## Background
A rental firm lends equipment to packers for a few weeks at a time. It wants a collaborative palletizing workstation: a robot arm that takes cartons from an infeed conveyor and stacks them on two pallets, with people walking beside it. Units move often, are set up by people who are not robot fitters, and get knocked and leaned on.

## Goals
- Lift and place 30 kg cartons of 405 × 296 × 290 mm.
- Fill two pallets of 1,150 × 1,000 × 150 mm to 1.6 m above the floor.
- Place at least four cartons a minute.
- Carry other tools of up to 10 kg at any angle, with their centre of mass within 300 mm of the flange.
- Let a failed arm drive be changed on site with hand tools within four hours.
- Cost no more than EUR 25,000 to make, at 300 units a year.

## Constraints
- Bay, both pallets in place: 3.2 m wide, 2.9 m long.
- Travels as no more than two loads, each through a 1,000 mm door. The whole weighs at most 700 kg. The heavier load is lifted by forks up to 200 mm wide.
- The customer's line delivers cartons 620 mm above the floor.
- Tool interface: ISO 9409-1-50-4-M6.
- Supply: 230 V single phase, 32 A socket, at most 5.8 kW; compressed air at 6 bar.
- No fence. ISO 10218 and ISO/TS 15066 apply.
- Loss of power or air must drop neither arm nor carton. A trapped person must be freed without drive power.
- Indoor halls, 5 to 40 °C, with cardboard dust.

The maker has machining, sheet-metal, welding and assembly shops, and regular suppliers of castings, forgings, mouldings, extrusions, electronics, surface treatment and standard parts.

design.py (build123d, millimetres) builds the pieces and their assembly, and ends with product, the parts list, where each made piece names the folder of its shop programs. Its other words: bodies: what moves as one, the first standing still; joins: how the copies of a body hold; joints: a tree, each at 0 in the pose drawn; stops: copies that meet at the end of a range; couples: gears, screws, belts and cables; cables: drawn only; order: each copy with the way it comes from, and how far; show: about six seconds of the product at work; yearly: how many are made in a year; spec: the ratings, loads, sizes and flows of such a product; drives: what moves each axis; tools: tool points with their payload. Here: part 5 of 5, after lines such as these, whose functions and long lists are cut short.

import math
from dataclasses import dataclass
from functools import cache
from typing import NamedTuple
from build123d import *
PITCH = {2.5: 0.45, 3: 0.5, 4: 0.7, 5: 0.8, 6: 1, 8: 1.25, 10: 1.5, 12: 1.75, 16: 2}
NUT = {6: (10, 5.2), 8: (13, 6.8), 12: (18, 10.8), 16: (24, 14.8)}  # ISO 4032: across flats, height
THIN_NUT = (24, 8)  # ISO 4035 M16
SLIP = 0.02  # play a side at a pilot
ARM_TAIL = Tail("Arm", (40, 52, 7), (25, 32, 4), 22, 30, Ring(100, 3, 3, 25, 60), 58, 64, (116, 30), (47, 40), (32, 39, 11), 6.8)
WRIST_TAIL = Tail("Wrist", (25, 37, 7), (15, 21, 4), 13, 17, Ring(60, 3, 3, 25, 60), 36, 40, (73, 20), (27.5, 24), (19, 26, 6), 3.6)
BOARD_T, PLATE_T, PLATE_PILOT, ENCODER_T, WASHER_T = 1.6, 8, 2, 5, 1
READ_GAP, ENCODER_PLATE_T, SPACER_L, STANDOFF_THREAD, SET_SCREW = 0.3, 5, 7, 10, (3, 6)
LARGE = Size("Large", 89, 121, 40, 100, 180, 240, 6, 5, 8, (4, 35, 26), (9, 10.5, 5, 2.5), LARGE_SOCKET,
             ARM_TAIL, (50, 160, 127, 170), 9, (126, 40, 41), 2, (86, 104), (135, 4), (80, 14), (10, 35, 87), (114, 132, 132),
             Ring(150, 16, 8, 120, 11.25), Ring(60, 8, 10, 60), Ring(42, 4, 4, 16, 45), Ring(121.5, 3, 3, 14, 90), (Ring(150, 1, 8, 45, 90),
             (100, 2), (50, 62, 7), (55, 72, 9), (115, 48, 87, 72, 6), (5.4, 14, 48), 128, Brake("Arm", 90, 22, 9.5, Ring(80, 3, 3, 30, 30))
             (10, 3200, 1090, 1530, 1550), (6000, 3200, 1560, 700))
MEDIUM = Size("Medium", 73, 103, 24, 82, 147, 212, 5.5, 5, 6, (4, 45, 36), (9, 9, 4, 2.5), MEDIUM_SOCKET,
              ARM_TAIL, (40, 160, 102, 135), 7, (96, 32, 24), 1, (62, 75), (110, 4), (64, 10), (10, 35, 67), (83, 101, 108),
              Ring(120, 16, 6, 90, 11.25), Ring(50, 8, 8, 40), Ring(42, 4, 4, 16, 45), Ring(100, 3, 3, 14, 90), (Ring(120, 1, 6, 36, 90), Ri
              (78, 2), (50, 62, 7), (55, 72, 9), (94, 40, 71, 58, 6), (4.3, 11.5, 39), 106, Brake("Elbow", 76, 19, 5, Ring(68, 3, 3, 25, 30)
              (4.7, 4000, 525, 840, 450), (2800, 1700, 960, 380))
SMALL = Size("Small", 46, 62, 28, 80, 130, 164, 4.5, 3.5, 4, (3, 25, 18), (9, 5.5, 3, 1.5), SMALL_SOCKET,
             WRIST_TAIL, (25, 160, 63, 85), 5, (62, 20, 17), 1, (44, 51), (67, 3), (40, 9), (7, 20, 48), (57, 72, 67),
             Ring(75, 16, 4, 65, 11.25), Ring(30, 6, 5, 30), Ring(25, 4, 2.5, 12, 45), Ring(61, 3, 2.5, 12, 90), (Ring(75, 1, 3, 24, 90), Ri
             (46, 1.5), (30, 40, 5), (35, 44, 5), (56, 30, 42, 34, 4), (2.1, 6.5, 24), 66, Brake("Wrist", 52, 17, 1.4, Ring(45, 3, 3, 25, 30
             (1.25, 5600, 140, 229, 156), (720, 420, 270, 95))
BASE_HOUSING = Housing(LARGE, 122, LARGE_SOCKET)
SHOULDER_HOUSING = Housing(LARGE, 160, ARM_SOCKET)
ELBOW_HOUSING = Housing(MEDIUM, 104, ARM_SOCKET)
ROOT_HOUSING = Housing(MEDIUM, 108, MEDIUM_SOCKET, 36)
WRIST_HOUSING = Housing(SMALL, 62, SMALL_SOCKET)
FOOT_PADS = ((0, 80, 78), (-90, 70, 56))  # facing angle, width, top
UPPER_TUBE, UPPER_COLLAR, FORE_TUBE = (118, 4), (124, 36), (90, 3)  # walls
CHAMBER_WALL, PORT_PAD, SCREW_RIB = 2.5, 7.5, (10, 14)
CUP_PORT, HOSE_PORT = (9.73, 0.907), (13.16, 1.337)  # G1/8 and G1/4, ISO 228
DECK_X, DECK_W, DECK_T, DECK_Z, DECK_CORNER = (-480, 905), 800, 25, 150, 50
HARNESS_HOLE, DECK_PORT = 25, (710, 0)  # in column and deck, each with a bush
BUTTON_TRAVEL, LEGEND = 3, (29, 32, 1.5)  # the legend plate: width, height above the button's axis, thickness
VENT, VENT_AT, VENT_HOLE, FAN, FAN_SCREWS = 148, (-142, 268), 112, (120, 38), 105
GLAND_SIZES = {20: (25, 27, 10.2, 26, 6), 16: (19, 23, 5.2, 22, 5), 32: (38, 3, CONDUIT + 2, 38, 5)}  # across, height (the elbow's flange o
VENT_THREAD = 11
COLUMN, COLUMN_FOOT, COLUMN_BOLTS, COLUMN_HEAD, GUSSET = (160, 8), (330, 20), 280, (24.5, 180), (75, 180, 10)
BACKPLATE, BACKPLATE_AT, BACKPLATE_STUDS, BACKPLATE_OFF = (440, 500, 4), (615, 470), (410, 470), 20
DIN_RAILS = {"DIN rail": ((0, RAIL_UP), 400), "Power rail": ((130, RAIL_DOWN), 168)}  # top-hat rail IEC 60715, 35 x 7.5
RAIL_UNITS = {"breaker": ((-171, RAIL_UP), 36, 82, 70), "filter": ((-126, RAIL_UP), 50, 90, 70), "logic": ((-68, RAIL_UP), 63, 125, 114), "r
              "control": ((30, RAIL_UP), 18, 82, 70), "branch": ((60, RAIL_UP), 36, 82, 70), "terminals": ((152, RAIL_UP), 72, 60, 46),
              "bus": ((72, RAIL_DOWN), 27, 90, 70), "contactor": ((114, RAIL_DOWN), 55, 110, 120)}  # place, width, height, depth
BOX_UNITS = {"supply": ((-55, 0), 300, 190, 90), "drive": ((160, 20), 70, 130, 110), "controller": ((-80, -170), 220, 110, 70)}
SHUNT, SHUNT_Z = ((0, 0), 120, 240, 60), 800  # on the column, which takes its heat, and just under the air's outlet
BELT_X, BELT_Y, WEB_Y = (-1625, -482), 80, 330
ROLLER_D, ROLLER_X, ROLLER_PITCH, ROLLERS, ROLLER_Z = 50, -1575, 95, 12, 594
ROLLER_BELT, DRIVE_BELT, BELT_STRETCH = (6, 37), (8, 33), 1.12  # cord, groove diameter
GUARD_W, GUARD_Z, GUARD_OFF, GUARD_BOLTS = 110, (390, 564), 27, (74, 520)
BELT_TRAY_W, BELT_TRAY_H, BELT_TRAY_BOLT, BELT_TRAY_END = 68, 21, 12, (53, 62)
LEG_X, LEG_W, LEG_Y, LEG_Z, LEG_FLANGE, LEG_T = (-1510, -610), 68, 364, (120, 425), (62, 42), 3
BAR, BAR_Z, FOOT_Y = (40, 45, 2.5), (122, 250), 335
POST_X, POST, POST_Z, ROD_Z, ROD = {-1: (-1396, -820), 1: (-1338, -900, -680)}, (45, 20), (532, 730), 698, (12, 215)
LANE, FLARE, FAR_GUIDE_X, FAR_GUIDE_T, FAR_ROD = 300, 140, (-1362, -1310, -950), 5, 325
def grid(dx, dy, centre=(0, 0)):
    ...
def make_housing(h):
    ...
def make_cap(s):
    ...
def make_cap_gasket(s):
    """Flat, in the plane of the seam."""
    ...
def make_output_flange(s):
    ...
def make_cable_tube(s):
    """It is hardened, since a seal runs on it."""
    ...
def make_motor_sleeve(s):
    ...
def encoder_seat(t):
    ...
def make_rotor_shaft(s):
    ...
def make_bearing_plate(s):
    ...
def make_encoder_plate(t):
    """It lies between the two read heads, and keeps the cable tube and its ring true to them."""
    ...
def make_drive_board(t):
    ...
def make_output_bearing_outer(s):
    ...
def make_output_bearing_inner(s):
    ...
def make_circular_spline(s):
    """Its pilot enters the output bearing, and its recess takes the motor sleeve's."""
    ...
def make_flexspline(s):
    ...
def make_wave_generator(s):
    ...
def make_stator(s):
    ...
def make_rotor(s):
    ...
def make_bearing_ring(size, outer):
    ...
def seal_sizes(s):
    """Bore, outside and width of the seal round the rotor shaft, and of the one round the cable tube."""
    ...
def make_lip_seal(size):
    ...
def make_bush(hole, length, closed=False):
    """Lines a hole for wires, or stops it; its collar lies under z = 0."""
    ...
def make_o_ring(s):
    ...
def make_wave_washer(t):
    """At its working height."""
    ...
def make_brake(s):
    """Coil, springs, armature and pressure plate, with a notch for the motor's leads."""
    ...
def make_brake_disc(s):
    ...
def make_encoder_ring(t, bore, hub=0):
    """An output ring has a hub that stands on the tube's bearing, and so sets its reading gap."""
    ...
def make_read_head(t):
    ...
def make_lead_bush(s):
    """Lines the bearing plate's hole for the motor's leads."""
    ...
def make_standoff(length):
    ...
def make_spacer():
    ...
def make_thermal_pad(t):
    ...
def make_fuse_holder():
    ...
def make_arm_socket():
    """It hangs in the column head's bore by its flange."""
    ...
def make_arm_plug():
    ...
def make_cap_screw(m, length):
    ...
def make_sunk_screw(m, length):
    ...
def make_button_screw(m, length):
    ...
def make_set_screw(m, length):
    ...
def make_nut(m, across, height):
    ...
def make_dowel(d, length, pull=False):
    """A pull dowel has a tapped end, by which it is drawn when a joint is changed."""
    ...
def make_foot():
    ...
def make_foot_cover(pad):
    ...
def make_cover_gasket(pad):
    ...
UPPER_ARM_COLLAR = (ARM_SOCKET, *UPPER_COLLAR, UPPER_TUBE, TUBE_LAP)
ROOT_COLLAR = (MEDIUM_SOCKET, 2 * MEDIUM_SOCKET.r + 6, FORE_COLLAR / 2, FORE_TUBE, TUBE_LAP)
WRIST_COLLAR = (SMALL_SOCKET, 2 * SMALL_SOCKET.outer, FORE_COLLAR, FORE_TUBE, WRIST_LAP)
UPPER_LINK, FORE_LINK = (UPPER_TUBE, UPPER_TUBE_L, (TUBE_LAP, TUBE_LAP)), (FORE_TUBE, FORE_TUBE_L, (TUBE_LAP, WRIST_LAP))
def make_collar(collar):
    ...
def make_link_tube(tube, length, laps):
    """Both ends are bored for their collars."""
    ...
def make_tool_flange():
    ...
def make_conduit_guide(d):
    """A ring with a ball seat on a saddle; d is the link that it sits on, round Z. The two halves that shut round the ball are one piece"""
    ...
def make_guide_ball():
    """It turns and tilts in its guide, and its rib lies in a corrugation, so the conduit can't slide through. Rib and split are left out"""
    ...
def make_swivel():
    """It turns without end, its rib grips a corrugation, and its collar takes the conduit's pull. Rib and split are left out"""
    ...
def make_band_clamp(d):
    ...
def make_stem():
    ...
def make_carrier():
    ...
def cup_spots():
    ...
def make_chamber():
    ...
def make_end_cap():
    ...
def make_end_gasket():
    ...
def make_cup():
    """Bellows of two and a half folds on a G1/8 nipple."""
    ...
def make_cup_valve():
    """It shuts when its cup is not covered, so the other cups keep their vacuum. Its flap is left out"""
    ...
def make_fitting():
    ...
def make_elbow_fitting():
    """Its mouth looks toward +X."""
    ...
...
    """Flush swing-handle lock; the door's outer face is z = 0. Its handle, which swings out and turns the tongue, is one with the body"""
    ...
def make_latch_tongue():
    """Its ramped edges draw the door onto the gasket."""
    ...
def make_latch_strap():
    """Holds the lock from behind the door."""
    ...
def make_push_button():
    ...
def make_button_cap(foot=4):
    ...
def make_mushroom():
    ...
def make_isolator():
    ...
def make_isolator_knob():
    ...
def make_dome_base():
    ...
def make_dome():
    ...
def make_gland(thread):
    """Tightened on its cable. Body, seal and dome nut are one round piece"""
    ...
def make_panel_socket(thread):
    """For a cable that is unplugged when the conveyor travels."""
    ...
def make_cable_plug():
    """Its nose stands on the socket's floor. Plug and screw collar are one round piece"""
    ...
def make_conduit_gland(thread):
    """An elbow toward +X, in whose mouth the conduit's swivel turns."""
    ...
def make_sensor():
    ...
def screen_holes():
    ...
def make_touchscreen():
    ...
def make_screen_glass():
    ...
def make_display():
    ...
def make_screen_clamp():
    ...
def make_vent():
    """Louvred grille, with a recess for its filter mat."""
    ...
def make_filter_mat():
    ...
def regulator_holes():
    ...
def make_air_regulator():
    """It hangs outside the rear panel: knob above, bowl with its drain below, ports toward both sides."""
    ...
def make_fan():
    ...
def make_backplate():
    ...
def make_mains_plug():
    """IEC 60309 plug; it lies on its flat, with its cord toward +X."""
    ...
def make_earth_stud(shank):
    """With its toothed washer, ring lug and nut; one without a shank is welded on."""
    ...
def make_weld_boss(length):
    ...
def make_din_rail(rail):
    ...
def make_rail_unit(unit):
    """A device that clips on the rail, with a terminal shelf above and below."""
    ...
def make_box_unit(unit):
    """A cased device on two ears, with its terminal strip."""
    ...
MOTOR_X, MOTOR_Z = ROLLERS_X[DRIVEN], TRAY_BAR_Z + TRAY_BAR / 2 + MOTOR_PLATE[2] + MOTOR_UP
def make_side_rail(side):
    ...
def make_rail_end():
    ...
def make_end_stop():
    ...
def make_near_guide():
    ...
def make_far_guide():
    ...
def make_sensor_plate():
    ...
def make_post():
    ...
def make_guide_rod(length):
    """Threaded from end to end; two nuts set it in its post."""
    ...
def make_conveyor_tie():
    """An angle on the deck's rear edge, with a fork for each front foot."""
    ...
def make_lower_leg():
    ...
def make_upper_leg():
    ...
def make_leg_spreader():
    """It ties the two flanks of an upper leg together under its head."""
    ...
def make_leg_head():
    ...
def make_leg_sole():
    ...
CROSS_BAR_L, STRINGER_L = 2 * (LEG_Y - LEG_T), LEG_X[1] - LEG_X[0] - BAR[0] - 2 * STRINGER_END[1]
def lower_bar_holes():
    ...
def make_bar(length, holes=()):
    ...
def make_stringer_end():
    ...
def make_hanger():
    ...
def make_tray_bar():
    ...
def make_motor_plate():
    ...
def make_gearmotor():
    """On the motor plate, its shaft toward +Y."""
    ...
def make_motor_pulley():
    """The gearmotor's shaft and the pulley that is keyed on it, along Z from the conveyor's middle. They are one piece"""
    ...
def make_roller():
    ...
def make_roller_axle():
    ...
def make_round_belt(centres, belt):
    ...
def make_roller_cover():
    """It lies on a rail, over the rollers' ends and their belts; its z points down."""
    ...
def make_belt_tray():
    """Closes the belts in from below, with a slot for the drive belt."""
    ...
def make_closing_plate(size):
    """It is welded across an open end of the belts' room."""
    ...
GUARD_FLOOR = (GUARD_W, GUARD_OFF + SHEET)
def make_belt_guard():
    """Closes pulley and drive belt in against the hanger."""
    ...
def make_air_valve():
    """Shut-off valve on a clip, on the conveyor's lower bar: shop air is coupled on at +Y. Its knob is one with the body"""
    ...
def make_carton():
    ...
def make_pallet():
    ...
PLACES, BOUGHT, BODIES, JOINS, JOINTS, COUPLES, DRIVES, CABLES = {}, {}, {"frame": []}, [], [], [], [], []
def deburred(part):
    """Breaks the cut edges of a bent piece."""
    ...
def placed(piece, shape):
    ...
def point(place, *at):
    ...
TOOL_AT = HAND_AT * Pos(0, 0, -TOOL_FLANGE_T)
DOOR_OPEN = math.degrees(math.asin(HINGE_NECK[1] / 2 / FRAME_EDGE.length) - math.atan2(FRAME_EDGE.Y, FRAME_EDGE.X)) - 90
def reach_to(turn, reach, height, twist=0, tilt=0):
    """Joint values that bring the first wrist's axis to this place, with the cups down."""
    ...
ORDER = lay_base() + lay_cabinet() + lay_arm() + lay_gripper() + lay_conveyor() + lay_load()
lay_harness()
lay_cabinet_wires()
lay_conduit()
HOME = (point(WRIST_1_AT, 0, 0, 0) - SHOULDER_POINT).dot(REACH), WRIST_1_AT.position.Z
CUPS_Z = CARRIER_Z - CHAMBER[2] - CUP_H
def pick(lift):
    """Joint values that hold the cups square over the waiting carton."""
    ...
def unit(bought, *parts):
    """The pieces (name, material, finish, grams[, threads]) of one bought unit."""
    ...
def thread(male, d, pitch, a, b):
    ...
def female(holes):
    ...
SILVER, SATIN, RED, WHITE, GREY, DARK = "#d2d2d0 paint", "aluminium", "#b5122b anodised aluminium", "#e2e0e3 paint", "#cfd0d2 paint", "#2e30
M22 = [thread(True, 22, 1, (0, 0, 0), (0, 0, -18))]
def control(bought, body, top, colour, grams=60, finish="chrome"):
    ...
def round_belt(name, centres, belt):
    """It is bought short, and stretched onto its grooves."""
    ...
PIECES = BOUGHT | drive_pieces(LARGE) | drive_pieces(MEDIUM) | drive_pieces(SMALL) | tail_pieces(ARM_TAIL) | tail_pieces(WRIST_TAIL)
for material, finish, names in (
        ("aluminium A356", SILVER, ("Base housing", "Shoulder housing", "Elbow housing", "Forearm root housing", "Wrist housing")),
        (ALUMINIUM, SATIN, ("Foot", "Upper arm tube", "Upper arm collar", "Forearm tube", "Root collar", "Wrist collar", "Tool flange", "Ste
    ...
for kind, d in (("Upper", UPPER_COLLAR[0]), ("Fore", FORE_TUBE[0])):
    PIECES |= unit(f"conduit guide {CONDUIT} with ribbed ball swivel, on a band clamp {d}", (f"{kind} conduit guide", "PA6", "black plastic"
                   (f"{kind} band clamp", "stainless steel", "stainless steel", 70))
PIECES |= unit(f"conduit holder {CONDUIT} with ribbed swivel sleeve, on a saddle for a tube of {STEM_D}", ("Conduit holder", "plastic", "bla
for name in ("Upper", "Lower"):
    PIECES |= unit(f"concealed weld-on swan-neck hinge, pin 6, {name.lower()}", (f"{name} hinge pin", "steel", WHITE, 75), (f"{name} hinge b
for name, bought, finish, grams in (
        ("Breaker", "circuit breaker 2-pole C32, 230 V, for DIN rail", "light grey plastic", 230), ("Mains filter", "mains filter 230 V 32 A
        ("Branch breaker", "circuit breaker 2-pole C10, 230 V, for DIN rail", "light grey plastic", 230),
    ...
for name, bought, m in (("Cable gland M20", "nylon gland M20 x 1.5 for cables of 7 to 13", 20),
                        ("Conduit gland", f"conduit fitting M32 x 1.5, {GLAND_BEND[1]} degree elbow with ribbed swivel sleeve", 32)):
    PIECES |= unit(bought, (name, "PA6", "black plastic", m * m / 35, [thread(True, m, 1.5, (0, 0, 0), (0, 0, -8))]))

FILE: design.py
for m in GLAND_SIZES:
    PIECES |= unit(f"locknut M{m} x 1.5", (f"Panel nut M{m}", "brass", "nickel", m / 2.5, [thread(False, m, 1.5, (0, 0, 0), (0, 0, GLAND_SIZES[m][4]))]))
PIECES |= unit(PIECES["Conduit gland"]["bought"], ("Gland swivel", "acetal (POM)", "black plastic", 5))
for name, bought, m in (("Motor", "panel socket M20 x 1.5 with screw-collar cable plug, five poles and earth, 400 V 8 A, keyed", 20),
                        ("Sensor", "panel socket M16 x 1.5 with screw-collar cable plug, four poles, 24 V, keyed", 16)):
    PIECES |= unit(bought, (f"{name} socket", "brass", "nickel", m**3 / 320, [thread(True, m, 1.5, (0, 0, 0), (0, 0, -8))]), (f"{name} plug", "brass", "nickel", 35))
for name, length, finish in (("Weld boss", BACKPLATE_OFF, WHITE), ("Guard boss", GUARD_OFF, GREY), ("Bar boss", BAR[0], DARK)):
    PIECES |= unit(f"weld-on boss M6 x {length}", (name, "steel", finish, length + 1, [thread(False, 6, 1, (0, 0, length), (0, 0, length - 14))]))
for name, m, material, finish in (("Weld nut", 6, "steel", GREY), ("Weld nut", 8, "steel", WHITE), ("Weld nut", 12, "stainless steel", "stainless steel"),
                                  ("Steel weld nut", 12, "steel", GREY), ("Weld nut", 16, "steel", GREY)):
    PIECES |= unit(f"weld nut M{m}, {material}", (f"{name} M{m}", material, finish, m**3 / 110, [thread(False, m, PITCH[m], (0, 0, 0), (0, 0, NUT[m][1]))]))
PIECES |= (
    control("industrial push button 22 mm, green, 1 NO", "Start button", "Green cap", "#7fc79d plastic") | control("industrial push button 22 mm, red, 1 NC", "Stop button", "Red cap", "#e2685f plastic")
    | control("industrial push button 22 mm, blue, 1 NO", "Reset button", "Blue cap", "#3a8db0 plastic") | control("short-body mushroom emergency stop, M22, two channels NC", "Emergency stop", "Mushroom", "#e8503f plastic")
    | control("pilot lamp 22 mm, red, 24 V", "Power lamp", "Lamp lens", "#f0707a plastic", 25) | control("load-break isolator 2-pole 32 A 230 V, plate 64 x 64, one-hole fixing", "Isolator", "Isolator knob", "#d9554d plastic", 170, "#e5c05a plastic")
    | control("dome signal lamp 50 mm, three colours, 24 V", "Dome lamp", "Dome", "white plastic", 45, "black plastic")
    | control("industrial push button 22 mm, black, hold to run, 2 NO", "Release button", "Black cap", "black plastic")
    | unit("hybrid power connector, 2 x 125 A and 6 signal contacts, keyed, with screw collar", ("Arm socket", "aluminium", "nickel", 130), ("Arm plug", "aluminium", "nickel", 170))
    | unit("air filter and regulator G1/4 with push-in ports and drain, 6 bar", ("Air regulator", "plastic", "grey plastic", 350, female(regulator_holes())))
    | unit("foamed-in-place gasket 9 x 6", ("Door gasket", "polyurethane foam", "dark grey rubber", 35)) | unit("bead of sealant", ("Roof seal", "silicone rubber", "white rubber", 4))
    | unit("photoelectric switch M22, diffuse, 24 V", ("Photoelectric switch", "brass", "nickel", 60, M22))
    | unit("panel nut M22 x 1", ("Panel nut M22", "brass", "nickel", 6, [thread(False, 22, 1, (0, 0, 0), (0, 0, 4))]))
    | unit("touchscreen panel 12 inch, 24 V 15 W", ("Touchscreen", "aluminium", "#a9a9a9 paint", 1900, female(screen_holes())), ("Screen glass", "glass", "#17161c plastic", 130), ("Display", "LCD module", "#c3d3dc plastic", 230))
    | unit("louvred filter grille 148 x 148", ("Vent", "ABS", "#d6d6d6 plastic", 130, [thread(False, 4, 0.7, (*p, 0), (*p, VENT_THREAD)) for p in grid(FAN_SCREWS, FAN_SCREWS)]),
           ("Filter mat", "open-cell filter foam", "light grey rubber", 3))
    | unit("flush swing-handle cabinet lock 130 x 35", ("Latch", "zinc", "#6d6b70 chrome", 260, female(latch_holes())), ("Latch tongue", "steel", "zinc steel", 55), ("Latch strap", "steel", "zinc steel", 25))
    | unit("earth stud M4 with toothed lock washer and ring lug", ("Earth stud", "brass", "brass", 4, [thread(True, 4, 0.7, (0, 0, 0), (0, 0, -BACKPLATE[2]))]))
    | unit("levelling caster 80, 500 kg", ("Caster", "aluminium", "#e6ded2 paint", 800), ("Caster wheel", "PA6", "black plastic", 110), ("Caster foot", "steel and rubber", "black rubber", 200), ("Caster thumbwheel", "PA6", "#b3202a plastic", 30))
    | unit("levelling foot M16 x 60, base 60", ("Outrigger foot", "steel", "chrome", 300, [thread(True, 16, 2, (0, 0, 22), (0, 0, 80))]))
    | unit("levelling foot M16 x 100, base 85", ("Conveyor foot", "steel", "chrome", 550, [thread(True, 16, 2, (0, 0, 22), (0, 0, LEG_Z[0]))]))
    | {f"Nut M{m}": {"bought": f"ISO4032 M{m}"} for m in (12, 16)} | {"Thin nut M16": {"bought": "ISO4035 M16"}, "Set screw M3x6": {"bought": "ISO4026 M3x6"}}
    | unit("bellows suction cup 40 mm, 2.5 folds, silicone, G1/8 male with self-closing flow valve, 42 N", ("Suction cup", "silicone", "#1271c4 rubber", 22, [thread(True, *CUP_PORT, (0, 0, 0), (0, 0, PORT_PAD))]),
           ("Cup valve", "brass", "brass", 2))
    | unit("straight push-in fitting G1/4 for tube 10", ("Fitting", "brass", "nickel", 20, [thread(True, *HOSE_PORT, (0, 0, 0), (0, 0, -7))]))
    | unit("push-in elbow G1/4, 10 mm tube, swivelling, 10 bar", ("Elbow fitting", "brass and PBT", "white plastic", 26, [thread(True, *HOSE_PORT, (0, 0, 0), (0, 0, -7))]))
    | unit("three-phase geared motor 230 V 120 W with thermal cut-out, 110 rpm, 9 N m", ("Gearmotor", "aluminium", "black paint", 5200), ("Motor pulley", "steel", "steel", 350))
    | unit("grooved conveyor roller 50 x 648 on ball bearings", ("Roller", "steel", "zinc steel", 1350), ("Roller axle", "steel", "steel", 580, [thread(False, 8, 1.25, (0, 0, k * WEB_Y), (0, 0, k * (WEB_Y - 16))) for k in (-1, 1)]))
    | round_belt("Roller belt", ROLLER_PITCH, ROLLER_BELT) | round_belt("Drive belt", ROLLER_Z - MOTOR_Z, DRIVE_BELT)
    | {"Carton": {"bought": "empty carton 405 x 296 x 290", "material": "card", "finish": "#b99a7a card", "grams": 450, "prop": True},
       "Pallet": {"bought": "plastic pallet on nine feet", "material": "HDPE", "finish": "#2c4f8f plastic", "grams": 9000, "prop": True}})

if __name__ == "__main__":
    assembly = Compound(children=[
        *placed("Deck", make_deck()),  # Deck
        *placed("Cross channel", make_cross_channel()),  # Cross channel
        *placed("Channel end", make_channel_end()),  # Channel end
        *placed("Fork wall", make_fork_wall()),  # Fork wall
        *placed("Skirt", deburred(make_skirt())),  # Skirt
        *placed("Caster pad", make_caster_pad()),  # Caster pad

        *placed("Outrigger sleeve", make_outrigger_sleeve()),  # Outrigger sleeve
        *placed("Caster", make_caster()),  # Caster
        *placed("Caster wheel", make_caster_wheel()),  # Caster wheel
        *placed("Caster foot", make_caster_foot()),  # Caster foot
        *placed("Caster thumbwheel", make_caster_thumbwheel()),  # Caster thumbwheel
        *placed("Outrigger", make_outrigger()),  # Outrigger
        *placed("Outrigger end", make_outrigger_end()),  # Outrigger end
        *placed("Outrigger foot", make_levelling_foot(60, 80)),  # Outrigger foot
        *placed("Photoelectric switch", make_sensor()),  # Photoelectric switch
        *placed("Column foot", make_column_foot()),  # Column foot
        *placed("Column", make_column()),  # Column
        *placed("Column head", make_column_head()),  # Column head
        *placed("Gusset", make_gusset()),  # Gusset
        *placed("Welded earth stud", make_earth_stud(0)),  # Welded earth stud
        *placed("Column bush", make_bush(HARNESS_HOLE, COLUMN[1] + 2)),  # Column bush
        *placed("Deck bush", make_bush(HARNESS_HOLE, DECK_T + 2)),  # Deck bush
        *placed("Hood", make_hood()),  # Hood
        *placed("Rear panel", make_rear_panel()),  # Rear panel
        *placed("Door side", make_side_panel(door=True)),  # Door side
        *placed("Blind side", make_side_panel(door=False)),  # Blind side
        *placed("Weld boss", make_weld_boss(BACKPLATE_OFF)),  # Weld boss
        *placed("Keeper", make_keeper()),  # Keeper
        *placed("Frame spacer", make_door_ring(*FRAME_SPACER)),  # Frame spacer
        *placed("Door frame", make_door_ring(*DOOR_FRAME)),  # Door frame
        *placed("Door gasket", make_door_ring(*DOOR_GASKET)),  # Door gasket
        *placed("Roof seal", make_roof_seal()),  # Roof seal
        *placed("Door", make_door()),  # Door
        *placed("Door rib", make_door_rib()),  # Door rib
        *placed("Door stile", make_door_rib(DOOR_STILE)),  # Door stile
        *placed("Door rail", make_door_rib(DOOR_RAIL)),  # Door rail
        *placed("Upper hinge pin", make_hinge_pin(1)),  # Upper hinge pin
        *placed("Upper hinge barrel", make_hinge_barrel(1)),  # Upper hinge barrel
        *placed("Lower hinge pin", make_hinge_pin(-1)),  # Lower hinge pin
        *placed("Lower hinge barrel", make_hinge_barrel(-1)),  # Lower hinge barrel
        *placed("Latch", make_latch()),  # Latch
        *placed("Latch strap", make_latch_strap()),  # Latch strap
        *placed("Latch tongue", make_latch_tongue()),  # Latch tongue
        *placed("Touchscreen", make_touchscreen()),  # Touchscreen
        *placed("Screen glass", make_screen_glass()),  # Screen glass
        *placed("Display", make_display()),  # Display
        *placed("Screen clamp", make_screen_clamp()),  # Screen clamp
        *placed("Dome lamp", make_dome_base()),  # Dome lamp
        *placed("Dome", make_dome()),  # Dome
        *placed("Conduit gland", make_conduit_gland(32)),  # Conduit gland
        *placed("Gland swivel", make_swivel()),  # Gland swivel
        *placed("Isolator", make_isolator()),  # Isolator
        *placed("Isolator knob", make_isolator_knob()),  # Isolator knob
        *placed("Power lamp", make_push_button()),  # Power lamp
        *placed("Lamp lens", make_button_cap(4 - BUTTON_TRAVEL)),  # Lamp lens
        *placed("Start button", make_push_button()),  # Start button
        *placed("Green cap", make_button_cap()),  # Green cap
        *placed("Stop button", make_push_button()),  # Stop button
        *placed("Red cap", make_button_cap()),  # Red cap
        *placed("Reset button", make_push_button()),  # Reset button
        *placed("Blue cap", make_button_cap()),  # Blue cap
        *placed("Emergency stop", make_push_button()),  # Emergency stop
        *placed("Mushroom", make_mushroom()),  # Mushroom
        *placed("Release button", make_push_button()),  # Release button
        *placed("Black cap", make_button_cap()),  # Black cap
        *placed("Fan", make_fan()),  # Fan
        *placed("Vent", make_vent()),  # Vent
        *placed("Filter mat", make_filter_mat()),  # Filter mat
        *placed("Cable gland M20", make_gland(20)),  # Cable gland M20
        *placed("Motor socket", make_panel_socket(20)),  # Motor socket
        *placed("Motor plug", make_cable_plug()),  # Motor plug
        *placed("Sensor socket", make_panel_socket(16)),  # Sensor socket
        *placed("Sensor plug", make_cable_plug()),  # Sensor plug
        *placed("DIN rail", make_din_rail(DIN_RAILS["DIN rail"])),  # DIN rail
        *placed("Power rail", make_din_rail(DIN_RAILS["Power rail"])),  # Power rail
        *placed("Backplate", make_backplate()),  # Backplate
        *placed("Earth stud", make_earth_stud(BACKPLATE[2])),  # Earth stud
        *placed("Breaker", make_rail_unit(RAIL_UNITS["breaker"])),  # Breaker
        *placed("Mains filter", make_rail_unit(RAIL_UNITS["filter"])),  # Mains filter
        *placed("Logic supply", make_rail_unit(RAIL_UNITS["logic"])),  # Logic supply
        *placed("Safety relay", make_rail_unit(RAIL_UNITS["relay"])),  # Safety relay
        *placed("Bus breaker", make_rail_unit(RAIL_UNITS["bus"])),  # Bus breaker
        *placed("Control breaker", make_rail_unit(RAIL_UNITS["control"])),  # Control breaker
        *placed("Branch breaker", make_rail_unit(RAIL_UNITS["branch"])),  # Branch breaker
        *placed("Contactor", make_rail_unit(RAIL_UNITS["contactor"])),  # Contactor
        *placed("Terminals", make_rail_unit(RAIL_UNITS["terminals"])),  # Terminals
        *placed("Drive supply", make_box_unit(BOX_UNITS["supply"])),  # Drive supply
        *placed("Conveyor drive", make_box_unit(BOX_UNITS["drive"])),  # Conveyor drive
        *placed("Controller", make_box_unit(BOX_UNITS["controller"])),  # Controller
        *placed("Braking shunt", make_box_unit(SHUNT)),  # Braking shunt
        *placed("Air regulator", make_air_regulator()),  # Air regulator
        *placed("Mains plug", make_mains_plug()),  # Mains plug
        *placed("Arm socket", make_arm_socket()),  # Arm socket
        *placed("Arm plug", make_arm_plug()),  # Arm plug
        *placed("Foot", make_foot()),  # Foot
        *placed("Power gasket", make_cover_gasket(FOOT_PADS[0])),  # Power gasket
        *placed("Power cover", make_foot_cover(FOOT_PADS[0])),  # Power cover
        *placed("Signal gasket", make_cover_gasket(FOOT_PADS[1])),  # Signal gasket
        *placed("Signal cover", make_foot_cover(FOOT_PADS[1])),  # Signal cover
        *placed("Large motor sleeve", make_motor_sleeve(LARGE)),  # Large motor sleeve
        *placed("Large shaft seal", make_lip_seal(seal_sizes(LARGE)[0])),  # Large shaft seal
        *placed("Large stator", make_stator(LARGE)),  # Large stator
        *placed("Large front bearing outer", make_bearing_ring(LARGE.bearing, outer=True)),  # Large front bearing outer
        *placed("Large front bearing inner", make_bearing_ring(LARGE.bearing, outer=False)),  # Large front bearing inner
        *placed("Large rotor shaft", make_rotor_shaft(LARGE)),  # Large rotor shaft
        *placed("Large rotor", make_rotor(LARGE)),  # Large rotor
        *placed("Arm rear bearing outer", make_bearing_ring(ARM_TAIL.bearing, outer=True)),  # Arm rear bearing outer
        *placed("Arm rear bearing inner", make_bearing_ring(ARM_TAIL.bearing, outer=False)),  # Arm rear bearing inner
        *placed("Arm wave washer", make_wave_washer(ARM_TAIL)),  # Arm wave washer
        *placed("Large bearing plate", make_bearing_plate(LARGE)),  # Large bearing plate
        *placed("Arm lead bush", make_lead_bush(LARGE)),  # Arm lead bush
        *placed("Arm brake", make_brake(LARGE)),  # Arm brake
        *placed("Arm brake disc", make_brake_disc(LARGE)),  # Arm brake disc
        *placed("Arm motor encoder ring", make_encoder_ring(ARM_TAIL, encoder_seat(ARM_TAIL))),  # Arm motor encoder ring
        *placed("Large wave generator", make_wave_generator(LARGE)),  # Large wave generator
        *placed("Large circular spline", make_circular_spline(LARGE)),  # Large circular spline
        *placed("Large flexspline", make_flexspline(LARGE)),  # Large flexspline
        *placed("Large output bearing outer", make_output_bearing_outer(LARGE)),  # Large output bearing outer
        *placed("Large output bearing inner", make_output_bearing_inner(LARGE)),  # Large output bearing inner
        *placed("Base housing", make_housing(BASE_HOUSING)),  # Base housing
        *placed("Large output flange", make_output_flange(LARGE)),  # Large output flange
        *placed("Large cable tube", make_cable_tube(LARGE)),  # Large cable tube
        *placed("Large O-ring", make_o_ring(LARGE)),  # Large O-ring
        *placed("Arm output encoder ring", make_encoder_ring(ARM_TAIL, ARM_TAIL.tube + 2 * SLIP, BOARD_T + READ_GAP)),  # Arm output encoder ring
        *placed("Large tube seal", make_lip_seal(seal_sizes(LARGE)[1])),  # Large tube seal
        *placed("Arm tube bush", make_bush(ARM_TAIL.tube_bore, 10)),  # Arm tube bush
        *placed("Arm read head", make_read_head(ARM_TAIL)),  # Arm read head
        *placed("Arm encoder plate", make_encoder_plate(ARM_TAIL)),  # Arm encoder plate
        *placed("Arm tube bearing outer", make_bearing_ring(ARM_TAIL.tube_bearing, outer=True)),  # Arm tube bearing outer
        *placed("Arm tube bearing inner", make_bearing_ring(ARM_TAIL.tube_bearing, outer=False)),  # Arm tube bearing inner
        *placed("Arm drive board", make_drive_board(ARM_TAIL)),  # Arm drive board
        *placed("Arm thermal pad", make_thermal_pad(ARM_TAIL)),  # Arm thermal pad
        *placed("Large gasket", make_cap_gasket(LARGE)),  # Large gasket
        *placed("Large cap", make_cap(LARGE)),  # Large cap
        *placed("Shoulder housing", make_housing(SHOULDER_HOUSING)),  # Shoulder housing
        *placed("Medium motor sleeve", make_motor_sleeve(MEDIUM)),  # Medium motor sleeve
        *placed("Medium shaft seal", make_lip_seal(seal_sizes(MEDIUM)[0])),  # Medium shaft seal
        *placed("Medium stator", make_stator(MEDIUM)),  # Medium stator
        *placed("Medium front bearing outer", make_bearing_ring(MEDIUM.bearing, outer=True)),  # Medium front bearing outer
        *placed("Medium front bearing inner", make_bearing_ring(MEDIUM.bearing, outer=False)),  # Medium front bearing inner
        *placed("Medium rotor shaft", make_rotor_shaft(MEDIUM)),  # Medium rotor shaft
        *placed("Medium rotor", make_rotor(MEDIUM)),  # Medium rotor
        *placed("Medium bearing plate", make_bearing_plate(MEDIUM)),  # Medium bearing plate
        *placed("Elbow lead bush", make_lead_bush(MEDIUM)),  # Elbow lead bush
        *placed("Elbow brake", make_brake(MEDIUM)),  # Elbow brake
        *placed("Elbow brake disc", make_brake_disc(MEDIUM)),  # Elbow brake disc
        *placed("Medium wave generator", make_wave_generator(MEDIUM)),  # Medium wave generator
        *placed("Medium circular spline", make_circular_spline(MEDIUM)),  # Medium circular spline
        *placed("Medium flexspline", make_flexspline(MEDIUM)),  # Medium flexspline
        *placed("Medium output bearing outer", make_output_bearing_outer(MEDIUM)),  # Medium output bearing outer
        *placed("Medium output bearing inner", make_output_bearing_inner(MEDIUM)),  # Medium output bearing inner
        *placed("Elbow housing", make_housing(ELBOW_HOUSING)),  # Elbow housing
        *placed("Medium output flange", make_output_flange(MEDIUM)),  # Medium output flange
        *placed("Medium cable tube", make_cable_tube(MEDIUM)),  # Medium cable tube
        *placed("Medium O-ring", make_o_ring(MEDIUM)),  # Medium O-ring
        *placed("Medium tube seal", make_lip_seal(seal_sizes(MEDIUM)[1])),  # Medium tube seal
        *placed("Medium gasket", make_cap_gasket(MEDIUM)),  # Medium gasket
        *placed("Medium cap", make_cap(MEDIUM)),  # Medium cap
        *placed("Small motor sleeve", make_motor_sleeve(SMALL)),  # Small motor sleeve
        *placed("Small shaft seal", make_lip_seal(seal_sizes(SMALL)[0])),  # Small shaft seal
        *placed("Small stator", make_stator(SMALL)),  # Small stator
        *placed("Small front bearing outer", make_bearing_ring(SMALL.bearing, outer=True)),  # Small front bearing outer
        *placed("Small front bearing inner", make_bearing_ring(SMALL.bearing, outer=False)),  # Small front bearing inner
        *placed("Small rotor shaft", make_rotor_shaft(SMALL)),  # Small rotor shaft
        *placed("Small rotor", make_rotor(SMALL)),  # Small rotor
        *placed("Wrist rear bearing outer", make_bearing_ring(WRIST_TAIL.bearing, outer=True)),  # Wrist rear bearing outer
        *placed("Wrist rear bearing inner", make_bearing_ring(WRIST_TAIL.bearing, outer=False)),  # Wrist rear bearing inner
        *placed("Wrist wave washer", make_wave_washer(WRIST_TAIL)),  # Wrist wave washer
        *placed("Small bearing plate", make_bearing_plate(SMALL)),  # Small bearing plate
        *placed("Wrist lead bush", make_lead_bush(SMALL)),  # Wrist lead bush
        *placed("Wrist brake", make_brake(SMALL)),  # Wrist brake
        *placed("Wrist brake disc", make_brake_disc(SMALL)),  # Wrist brake disc
        *placed("Wrist motor encoder ring", make_encoder_ring(WRIST_TAIL, encoder_seat(WRIST_TAIL))),  # Wrist motor encoder ring
        *placed("Small wave generator", make_wave_generator(SMALL)),  # Small wave generator
        *placed("Small circular spline", make_circular_spline(SMALL)),  # Small circular spline
        *placed("Small flexspline", make_flexspline(SMALL)),  # Small flexspline
        *placed("Small output bearing outer", make_output_bearing_outer(SMALL)),  # Small output bearing outer
        *placed("Small output bearing inner", make_output_bearing_inner(SMALL)),  # Small output bearing inner
        *placed("Wrist housing", make_housing(WRIST_HOUSING)),  # Wrist housing
        *placed("Small output flange", make_output_flange(SMALL)),  # Small output flange
        *placed("Small cable tube", make_cable_tube(SMALL)),  # Small cable tube
        *placed("Small O-ring", make_o_ring(SMALL)),  # Small O-ring
        *placed("Wrist output encoder ring", make_encoder_ring(WRIST_TAIL, WRIST_TAIL.tube + 2 * SLIP, BOARD_T + READ_GAP)),  # Wrist output encoder ring
        *placed("Small tube seal", make_lip_seal(seal_sizes(SMALL)[1])),  # Small tube seal
        *placed("Wrist tube bush", make_bush(WRIST_TAIL.tube_bore, 10)),  # Wrist tube bush
        *placed("Wrist read head", make_read_head(WRIST_TAIL)),  # Wrist read head
        *placed("Wrist encoder plate", make_encoder_plate(WRIST_TAIL)),  # Wrist encoder plate
        *placed("Wrist tube bearing outer", make_bearing_ring(WRIST_TAIL.tube_bearing, outer=True)),  # Wrist tube bearing outer
        *placed("Wrist tube bearing inner", make_bearing_ring(WRIST_TAIL.tube_bearing, outer=False)),  # Wrist tube bearing inner
        *placed("Wrist drive board", make_drive_board(WRIST_TAIL)),  # Wrist drive board
        *placed("Wrist thermal pad", make_thermal_pad(WRIST_TAIL)),  # Wrist thermal pad
        *placed("Small gasket", make_cap_gasket(SMALL)),  # Small gasket
        *placed("Small cap", make_cap(SMALL)),  # Small cap
        *placed("Tube stopper", make_bush(WRIST_TAIL.tube_bore, 10, closed=True)),  # Tube stopper
        *placed("Upper arm tube", make_link_tube(*UPPER_LINK)),  # Upper arm tube
        *placed("Upper arm collar", make_collar(UPPER_ARM_COLLAR)),  # Upper arm collar
        *placed("Upper band clamp", make_band_clamp(UPPER_COLLAR[0])),  # Upper band clamp
        *placed("Upper conduit guide", make_conduit_guide(UPPER_COLLAR[0])),  # Upper conduit guide
        *placed("Upper guide swivel", make_guide_ball()),  # Upper guide swivel
        *placed("Forearm root housing", make_housing(ROOT_HOUSING)),  # Forearm root housing
        *placed("Forearm fuse", make_fuse_holder()),  # Forearm fuse
        *placed("Forearm tube", make_link_tube(*FORE_LINK)),  # Forearm tube
        *placed("Root collar", make_collar(ROOT_COLLAR)),  # Root collar
        *placed("Wrist collar", make_collar(WRIST_COLLAR)),  # Wrist collar
        *placed("Fore band clamp", make_band_clamp(FORE_TUBE[0])),  # Fore band clamp
        *placed("Fore conduit guide", make_conduit_guide(FORE_TUBE[0])),  # Fore conduit guide
        *placed("Fore guide swivel", make_guide_ball()),  # Fore guide swivel
        *placed("Tool flange", make_tool_flange()),  # Tool flange
        *placed("Stem", make_stem()),  # Stem
        *placed("Cable tie", make_cable_tie()),  # Cable tie
        *placed("Conduit holder", make_conduit_holder()),  # Conduit holder
        *placed("Holder swivel", make_swivel()),  # Holder swivel
        *placed("Carrier", make_carrier()),  # Carrier
        *placed("Chamber", make_chamber()),  # Chamber
        *placed("End gasket", make_end_gasket()),  # End gasket
        *placed("End cap", make_end_cap()),  # End cap
        *placed("Suction cup", make_cup()),  # Suction cup
        *placed("Cup valve", make_cup_valve()),  # Cup valve
        *placed("Fitting", make_fitting()),  # Fitting
        *placed("Elbow fitting", make_elbow_fitting()),  # Elbow fitting
        *placed("Ejector", make_ejector()),  # Ejector
        *placed("Lower leg", deburred(make_lower_leg())),  # Lower leg
        *placed("Cross bar", make_bar(CROSS_BAR_L)),  # Cross bar
        *placed("Lower cross bar", make_bar(CROSS_BAR_L, lower_bar_holes())),  # Lower cross bar
        *placed("Stringer", make_bar(STRINGER_L)),  # Stringer
        *placed("Stringer end", make_stringer_end()),  # Stringer end
        *placed("Bar boss", make_weld_boss(BAR[0])),  # Bar boss
        *placed("Leg sole", make_leg_sole()),  # Leg sole
        *placed("Conveyor foot", make_levelling_foot(85, LEG_Z[0])),  # Conveyor foot
        *placed("Upper leg", make_upper_leg()),  # Upper leg
        *placed("Leg head", make_leg_head()),  # Leg head
        *placed("Leg spreader", make_leg_spreader()),  # Leg spreader
        *placed("Conveyor tie", deburred(make_conveyor_tie())),  # Conveyor tie
        *placed("Near rail", deburred(make_side_rail(-1))),  # Near rail
        *placed("Rail end", make_rail_end()),  # Rail end
        *placed("Far rail", deburred(make_side_rail(1))),  # Far rail
        *placed("Hanger", make_hanger()),  # Hanger
        *placed("Guard boss", make_weld_boss(GUARD_OFF)),  # Guard boss
        *placed("Guard floor", make_closing_plate(GUARD_FLOOR)),  # Guard floor
        *placed("Tray bar", make_tray_bar()),  # Tray bar
        *placed("Motor plate", make_motor_plate()),  # Motor plate
        *placed("Gearmotor", make_gearmotor()),  # Gearmotor
        *placed("Motor pulley", make_motor_pulley()),  # Motor pulley
        *placed("Belt guard", make_belt_guard()),  # Belt guard
        *placed("Belt tray", make_belt_tray()),  # Belt tray
        *placed("Belt tray end", make_closing_plate(BELT_TRAY_END)),  # Belt tray end
        *placed("Roller", make_roller()),  # Roller
        *placed("Roller axle", make_roller_axle()),  # Roller axle
        *placed("Drive belt", make_round_belt(ROLLER_Z - MOTOR_Z, DRIVE_BELT)),  # Drive belt
        *placed("Roller belt", make_round_belt(ROLLER_PITCH, ROLLER_BELT)),  # Roller belt
        *placed("Roller cover", deburred(make_roller_cover())),  # Roller cover
        *placed("End stop", make_end_stop()),  # End stop
        *placed("Post", make_post()),  # Post
        *placed("Near guide", deburred(make_near_guide())),  # Near guide
        *placed("Guide rod", make_guide_rod(ROD[1])),  # Guide rod
        *placed("Far guide", deburred(make_far_guide())),  # Far guide
        *placed("Far guide rod", make_guide_rod(FAR_ROD)),  # Far guide rod
        *placed("Sensor plate", make_sensor_plate()),  # Sensor plate
        *placed("Air valve", make_air_valve()),  # Air valve
        *placed("Pallet", make_pallet()),  # Pallet
        *placed("Carton", make_carton()),  # Carton
        *placed("Button screw M8x20", make_button_screw(8, 20)),  # Button screw M8x20
        *placed("Weld nut M16", make_nut(16, *NUT[16])),  # Weld nut M16
        *placed("Weld nut M8", make_nut(8, *NUT[8])),  # Weld nut M8
        *placed("Steel weld nut M12", make_nut(12, *NUT[12])),  # Steel weld nut M12
        *placed("Cap screw M12x20", make_cap_screw(12, 20)),  # Cap screw M12x20
        *placed("Button screw M8x16", make_button_screw(8, 16)),  # Button screw M8x16
        *placed("Button screw M4x6", make_button_screw(4, 6)),  # Button screw M4x6
        *placed("Panel nut M22", make_nut(22, 27, 4)),  # Panel nut M22
        *placed("Cap screw M12x45", make_cap_screw(12, 45)),  # Cap screw M12x45
        *placed("Button screw M4x8", make_button_screw(4, 8)),  # Button screw M4x8
        *placed("Button screw M4x10", make_button_screw(4, 10)),  # Button screw M4x10
        *placed("Panel nut M32", make_nut(32, *GLAND_SIZES[32][3:])),  # Panel nut M32
        *placed("Cap screw M4x50", make_cap_screw(4, 50)),  # Cap screw M4x50
        *placed("Cap screw M4x12", make_cap_screw(4, 12)),  # Cap screw M4x12
        *placed("Panel nut M20", make_nut(20, *GLAND_SIZES[20][3:])),  # Panel nut M20
        *placed("Panel nut M16", make_nut(16, *GLAND_SIZES[16][3:])),  # Panel nut M16
        *placed("Button screw M6x12", make_button_screw(6, 12)),  # Button screw M6x12
        *placed("Sunk screw M8x35", make_sunk_screw(8, 35)),  # Sunk screw M8x35
        *placed("Dowel 8x24", make_dowel(8, 24)),  # Dowel 8x24
        *placed("Cap screw M12x50", make_cap_screw(12, 50)),  # Cap screw M12x50
        *placed("Button screw M3x8", make_button_screw(3, 8)),  # Button screw M3x8
        *placed("Cap screw M3x14", make_cap_screw(3, 14)),  # Cap screw M3x14
        *placed("Cap screw M3x30", make_cap_screw(3, 30)),  # Cap screw M3x30
        *placed("Cap screw M6x25", make_cap_screw(6, 25)),  # Cap screw M6x25
        *placed("Cap screw M4x35", make_cap_screw(4, 35)),  # Cap screw M4x35
        *placed("Cap screw M4x16", make_cap_screw(4, 16)),  # Cap screw M4x16
        *placed("Dowel 6x32", make_dowel(6, 32)),  # Dowel 6x32
        *placed("Cap screw M8x40", make_cap_screw(8, 40)),  # Cap screw M8x40
        *placed("Cap screw M4x45", make_cap_screw(4, 45)),  # Cap screw M4x45
        *placed("Cap screw M3x25", make_cap_screw(3, 25)),  # Cap screw M3x25
        *placed("Cap screw M2.5x12", make_cap_screw(2.5, 12)),  # Cap screw M2.5x12
        *placed("Dowel 5x26", make_dowel(5, 26)),  # Dowel 5x26
        *placed("Cap screw M5x30", make_cap_screw(5, 30)),  # Cap screw M5x30
        *placed("Standoff M3x25", make_standoff(25)),  # Standoff M3x25
        *placed("Pull dowel 6x18", make_dowel(6, 18, pull=True)),  # Pull dowel 6x18
        *placed("Sunk screw M6x20", make_sunk_screw(6, 20)),  # Sunk screw M6x20
        *placed("Pull dowel 6x14", make_dowel(6, 14, pull=True)),  # Pull dowel 6x14
        *placed("Sunk screw M6x16", make_sunk_screw(6, 16)),  # Sunk screw M6x16
        *placed("Pull dowel 5x14", make_dowel(5, 14, pull=True)),  # Pull dowel 5x14
        *placed("Sunk screw M5x16", make_sunk_screw(5, 16)),  # Sunk screw M5x16
        *placed("Pull dowel 4x10", make_dowel(4, 10, pull=True)),  # Pull dowel 4x10
        *placed("Sunk screw M4x12", make_sunk_screw(4, 12)),  # Sunk screw M4x12
        *placed("Dowel 6x16", make_dowel(6, 16)),  # Dowel 6x16
        *placed("Cap screw M6x20", make_cap_screw(6, 20)),  # Cap screw M6x20
        *placed("Button screw M4x25", make_button_screw(4, 25)),  # Button screw M4x25
        *placed("Cap screw M5x16", make_cap_screw(5, 16)),  # Cap screw M5x16
        *placed("Nut M16", make_nut(16, *NUT[16])),  # Nut M16
        *placed("Thin nut M16", make_nut(16, *THIN_NUT)),  # Thin nut M16
        *placed("Spacer 3x7", make_spacer()),  # Spacer 3x7
        *placed("Weld nut M6", make_nut(6, *NUT[6])),  # Weld nut M6
        *placed("Cap screw M6x16", make_cap_screw(6, 16)),  # Cap screw M6x16
        *placed("Cap screw M8x20", make_cap_screw(8, 20)),  # Cap screw M8x20
        *placed("Button screw M6x10", make_button_screw(6, 10)),  # Button screw M6x10
        *placed("Button screw M6x30", make_button_screw(6, 30)),  # Button screw M6x30
        *placed("Weld nut M12", make_nut(12, *NUT[12])),  # Weld nut M12
        *placed("Nut M12", make_nut(12, *NUT[12])),  # Nut M12
        *placed("Dowel 8x45", make_dowel(8, 45)),  # Dowel 8x45
        *placed("Cap screw M8x120", make_cap_screw(8, 120)),  # Cap screw M8x120
        *placed("Dowel 8x50", make_dowel(8, 50)),  # Dowel 8x50
        *placed("Cap screw M10x60", make_cap_screw(10, 60)),  # Cap screw M10x60

        *placed("Set screw M3x6", make_set_screw(3, 6)),  # Set screw M3x6
        *placed("Standoff M3x28", make_standoff(28)),  # Standoff M3x28
        *placed("Dowel 6x36", make_dowel(6, 36)),  # Dowel 6x36
        *placed("Cap screw M6x90", make_cap_screw(6, 90)),  # Cap screw M6x90
        *placed("Dowel 3x24", make_dowel(3, 24)),  # Dowel 3x24
        *placed("Cap screw M4x65", make_cap_screw(4, 65)),  # Cap screw M4x65
        *placed("Standoff M3x23", make_standoff(23)),  # Standoff M3x23
        *placed("Dowel 6x8", make_dowel(6, 8)),  # Dowel 6x8
        *placed("Cap screw M5x12", make_cap_screw(5, 12)),  # Cap screw M5x12
    ])

# Supply rails
# The cord's earth core goes to its own stud on the backplate; from there earth wires go to shell and door, to the column and, in its cable, to the gearmotor.
# 230 V 32 A, 4 mm2: plug, gland, isolator, breaker, filter; from there to the drive supply and the branch breaker.
# 230 V 10 A, 1.5 mm2: from the branch breaker to the logic supply and the conveyor drive, which feeds the gearmotor by the black cable.
# 48 V 100 A, 16 mm2, rated 180 deg C: drive supply, bus breaker, two contactors in series, braking shunt; red and black cores up the column, through the arm's plug and from board to board.
# The black cores of arm and shunt come straight from the drive supply's minus and are never switched: LOGIC, HOLD and STO return through the arm's.
# 48 V 30 A, 4 mm2: from the fuse in the forearm's root to the three wrist boards. The controller keeps the sum of the axes' power within these two rails.
# 48 V 6 A, 0.75 mm2, from the control breaker, in the green control cable with the CAN pair: LOGIC, always on, for boards and encoders;
# HOLD, through a pole of each contactor, for the brake coils; STO, through the safety relay's delayed contact, without which no gate driver switches.
# The CAN pair ends in 120 ohm in the controller and on the third wrist's board, whose solder jumper alone is closed.
# 24 V 10 A: logic supply to controller, safety relay, screen, fan; five cores in the conduit reach the ejector's two valves and its switch.
# Each drive board feeds its motor (orange leads; 110 A crest on the arm, 30 A on the wrists), switches its brake (black) and reads its two encoders (grey).
# Air, 6 bar: shut-off valve, yellow hose, regulator, conduit, ejector; four hoses draw both chambers down to 0.4 bar absolute, at which each covered cup holds 42 N.
# The emergency stop, or the shunt's cut-out, opens both channels of the safety relay. The conveyor stops and the drives ramp down at once; 0.3 s later STO and both contactors drop,
# so the brakes close whatever the boards do and whatever the motors feed back. The ejector's supply valve latches and its non-return valve shuts, so the vacuum stays on.
# To free a person, the release button bridges HOLD while it is held. Its second contact bridges STO, fed through a mirror contact of each contactor in series, and so only while the bus is dead.
# The board of the axis chosen on the screen then shorts its windings with its low-side transistors and lifts its brake: the axis sinks slowly or is pushed by hand, with no drive power.
product = {
    "name": "Collaborative palletizing workstation",
    "yearly": 300,
    "pieces": PIECES,
    "bodies": BODIES,
    "joins": JOINS,
    "joints": JOINTS,
    "stops": [{"joint": "door", "at": 0, "between": ["Door gasket-1", "Door frame-1"]}, {"joint": "door", "at": DOOR_OPEN, "between": ["Upper hinge barrel-1", "Door frame-1"]}],
    "couples": COUPLES,
    # With 30 kg at full stretch the shoulder bears 1015 N m and the elbow 510. The speeds are those of the empty arm: the controller lowers them with load and reach,
    # to 1 m/s at the cups in that worst case, from which the shoulder's peak torque stops 255 kg m2 in 0.3 s and 150 mm.
    # The 30 kg are lifted with the cups down, where the first wrist bears 60 N m. Held sideways they would ask 155 to 195: over the wrists' rating, and under their peak.
    "drives": DRIVES,
    "tools": [{"on": "Carrier-1", "at": point(TOOL_AT, 0, 0, CUPS_Z), "payload_kg": 30}],
    "cables": CABLES,
    "order": ORDER,
    "show": [{"move": pick(1), "seconds": 0.7},
             {"move": reach_to(0, HOME[0] - 100, 2060, 0, 12), "seconds": 1.2},
             {"move": reach_to(-95, 900, 2000, 90) | {"conveyor": 720}, "seconds": 1.4},
             {"move": reach_to(0, HOME[0], 1900, 0, -12), "seconds": 1.2},
             {"move": reach_to(104, 900, 1150, -104) | {"conveyor": 1440}, "seconds": 1.5},
             {"move": reach_to(0, *HOME), "seconds": 1.3}],
    "spec": {"grams": 570000, "volts": 230, "watts": 5800,
             "flows": [{"of": "air", "bar": 0.6, "in": point(PLACES["Suction cup"][k * len(cup_spots())], 0, 0, -8), "out": point(PLACES["Fitting"][k], 0, 0, 10), "bore": 3.5} for k in (0, 1)]},
}
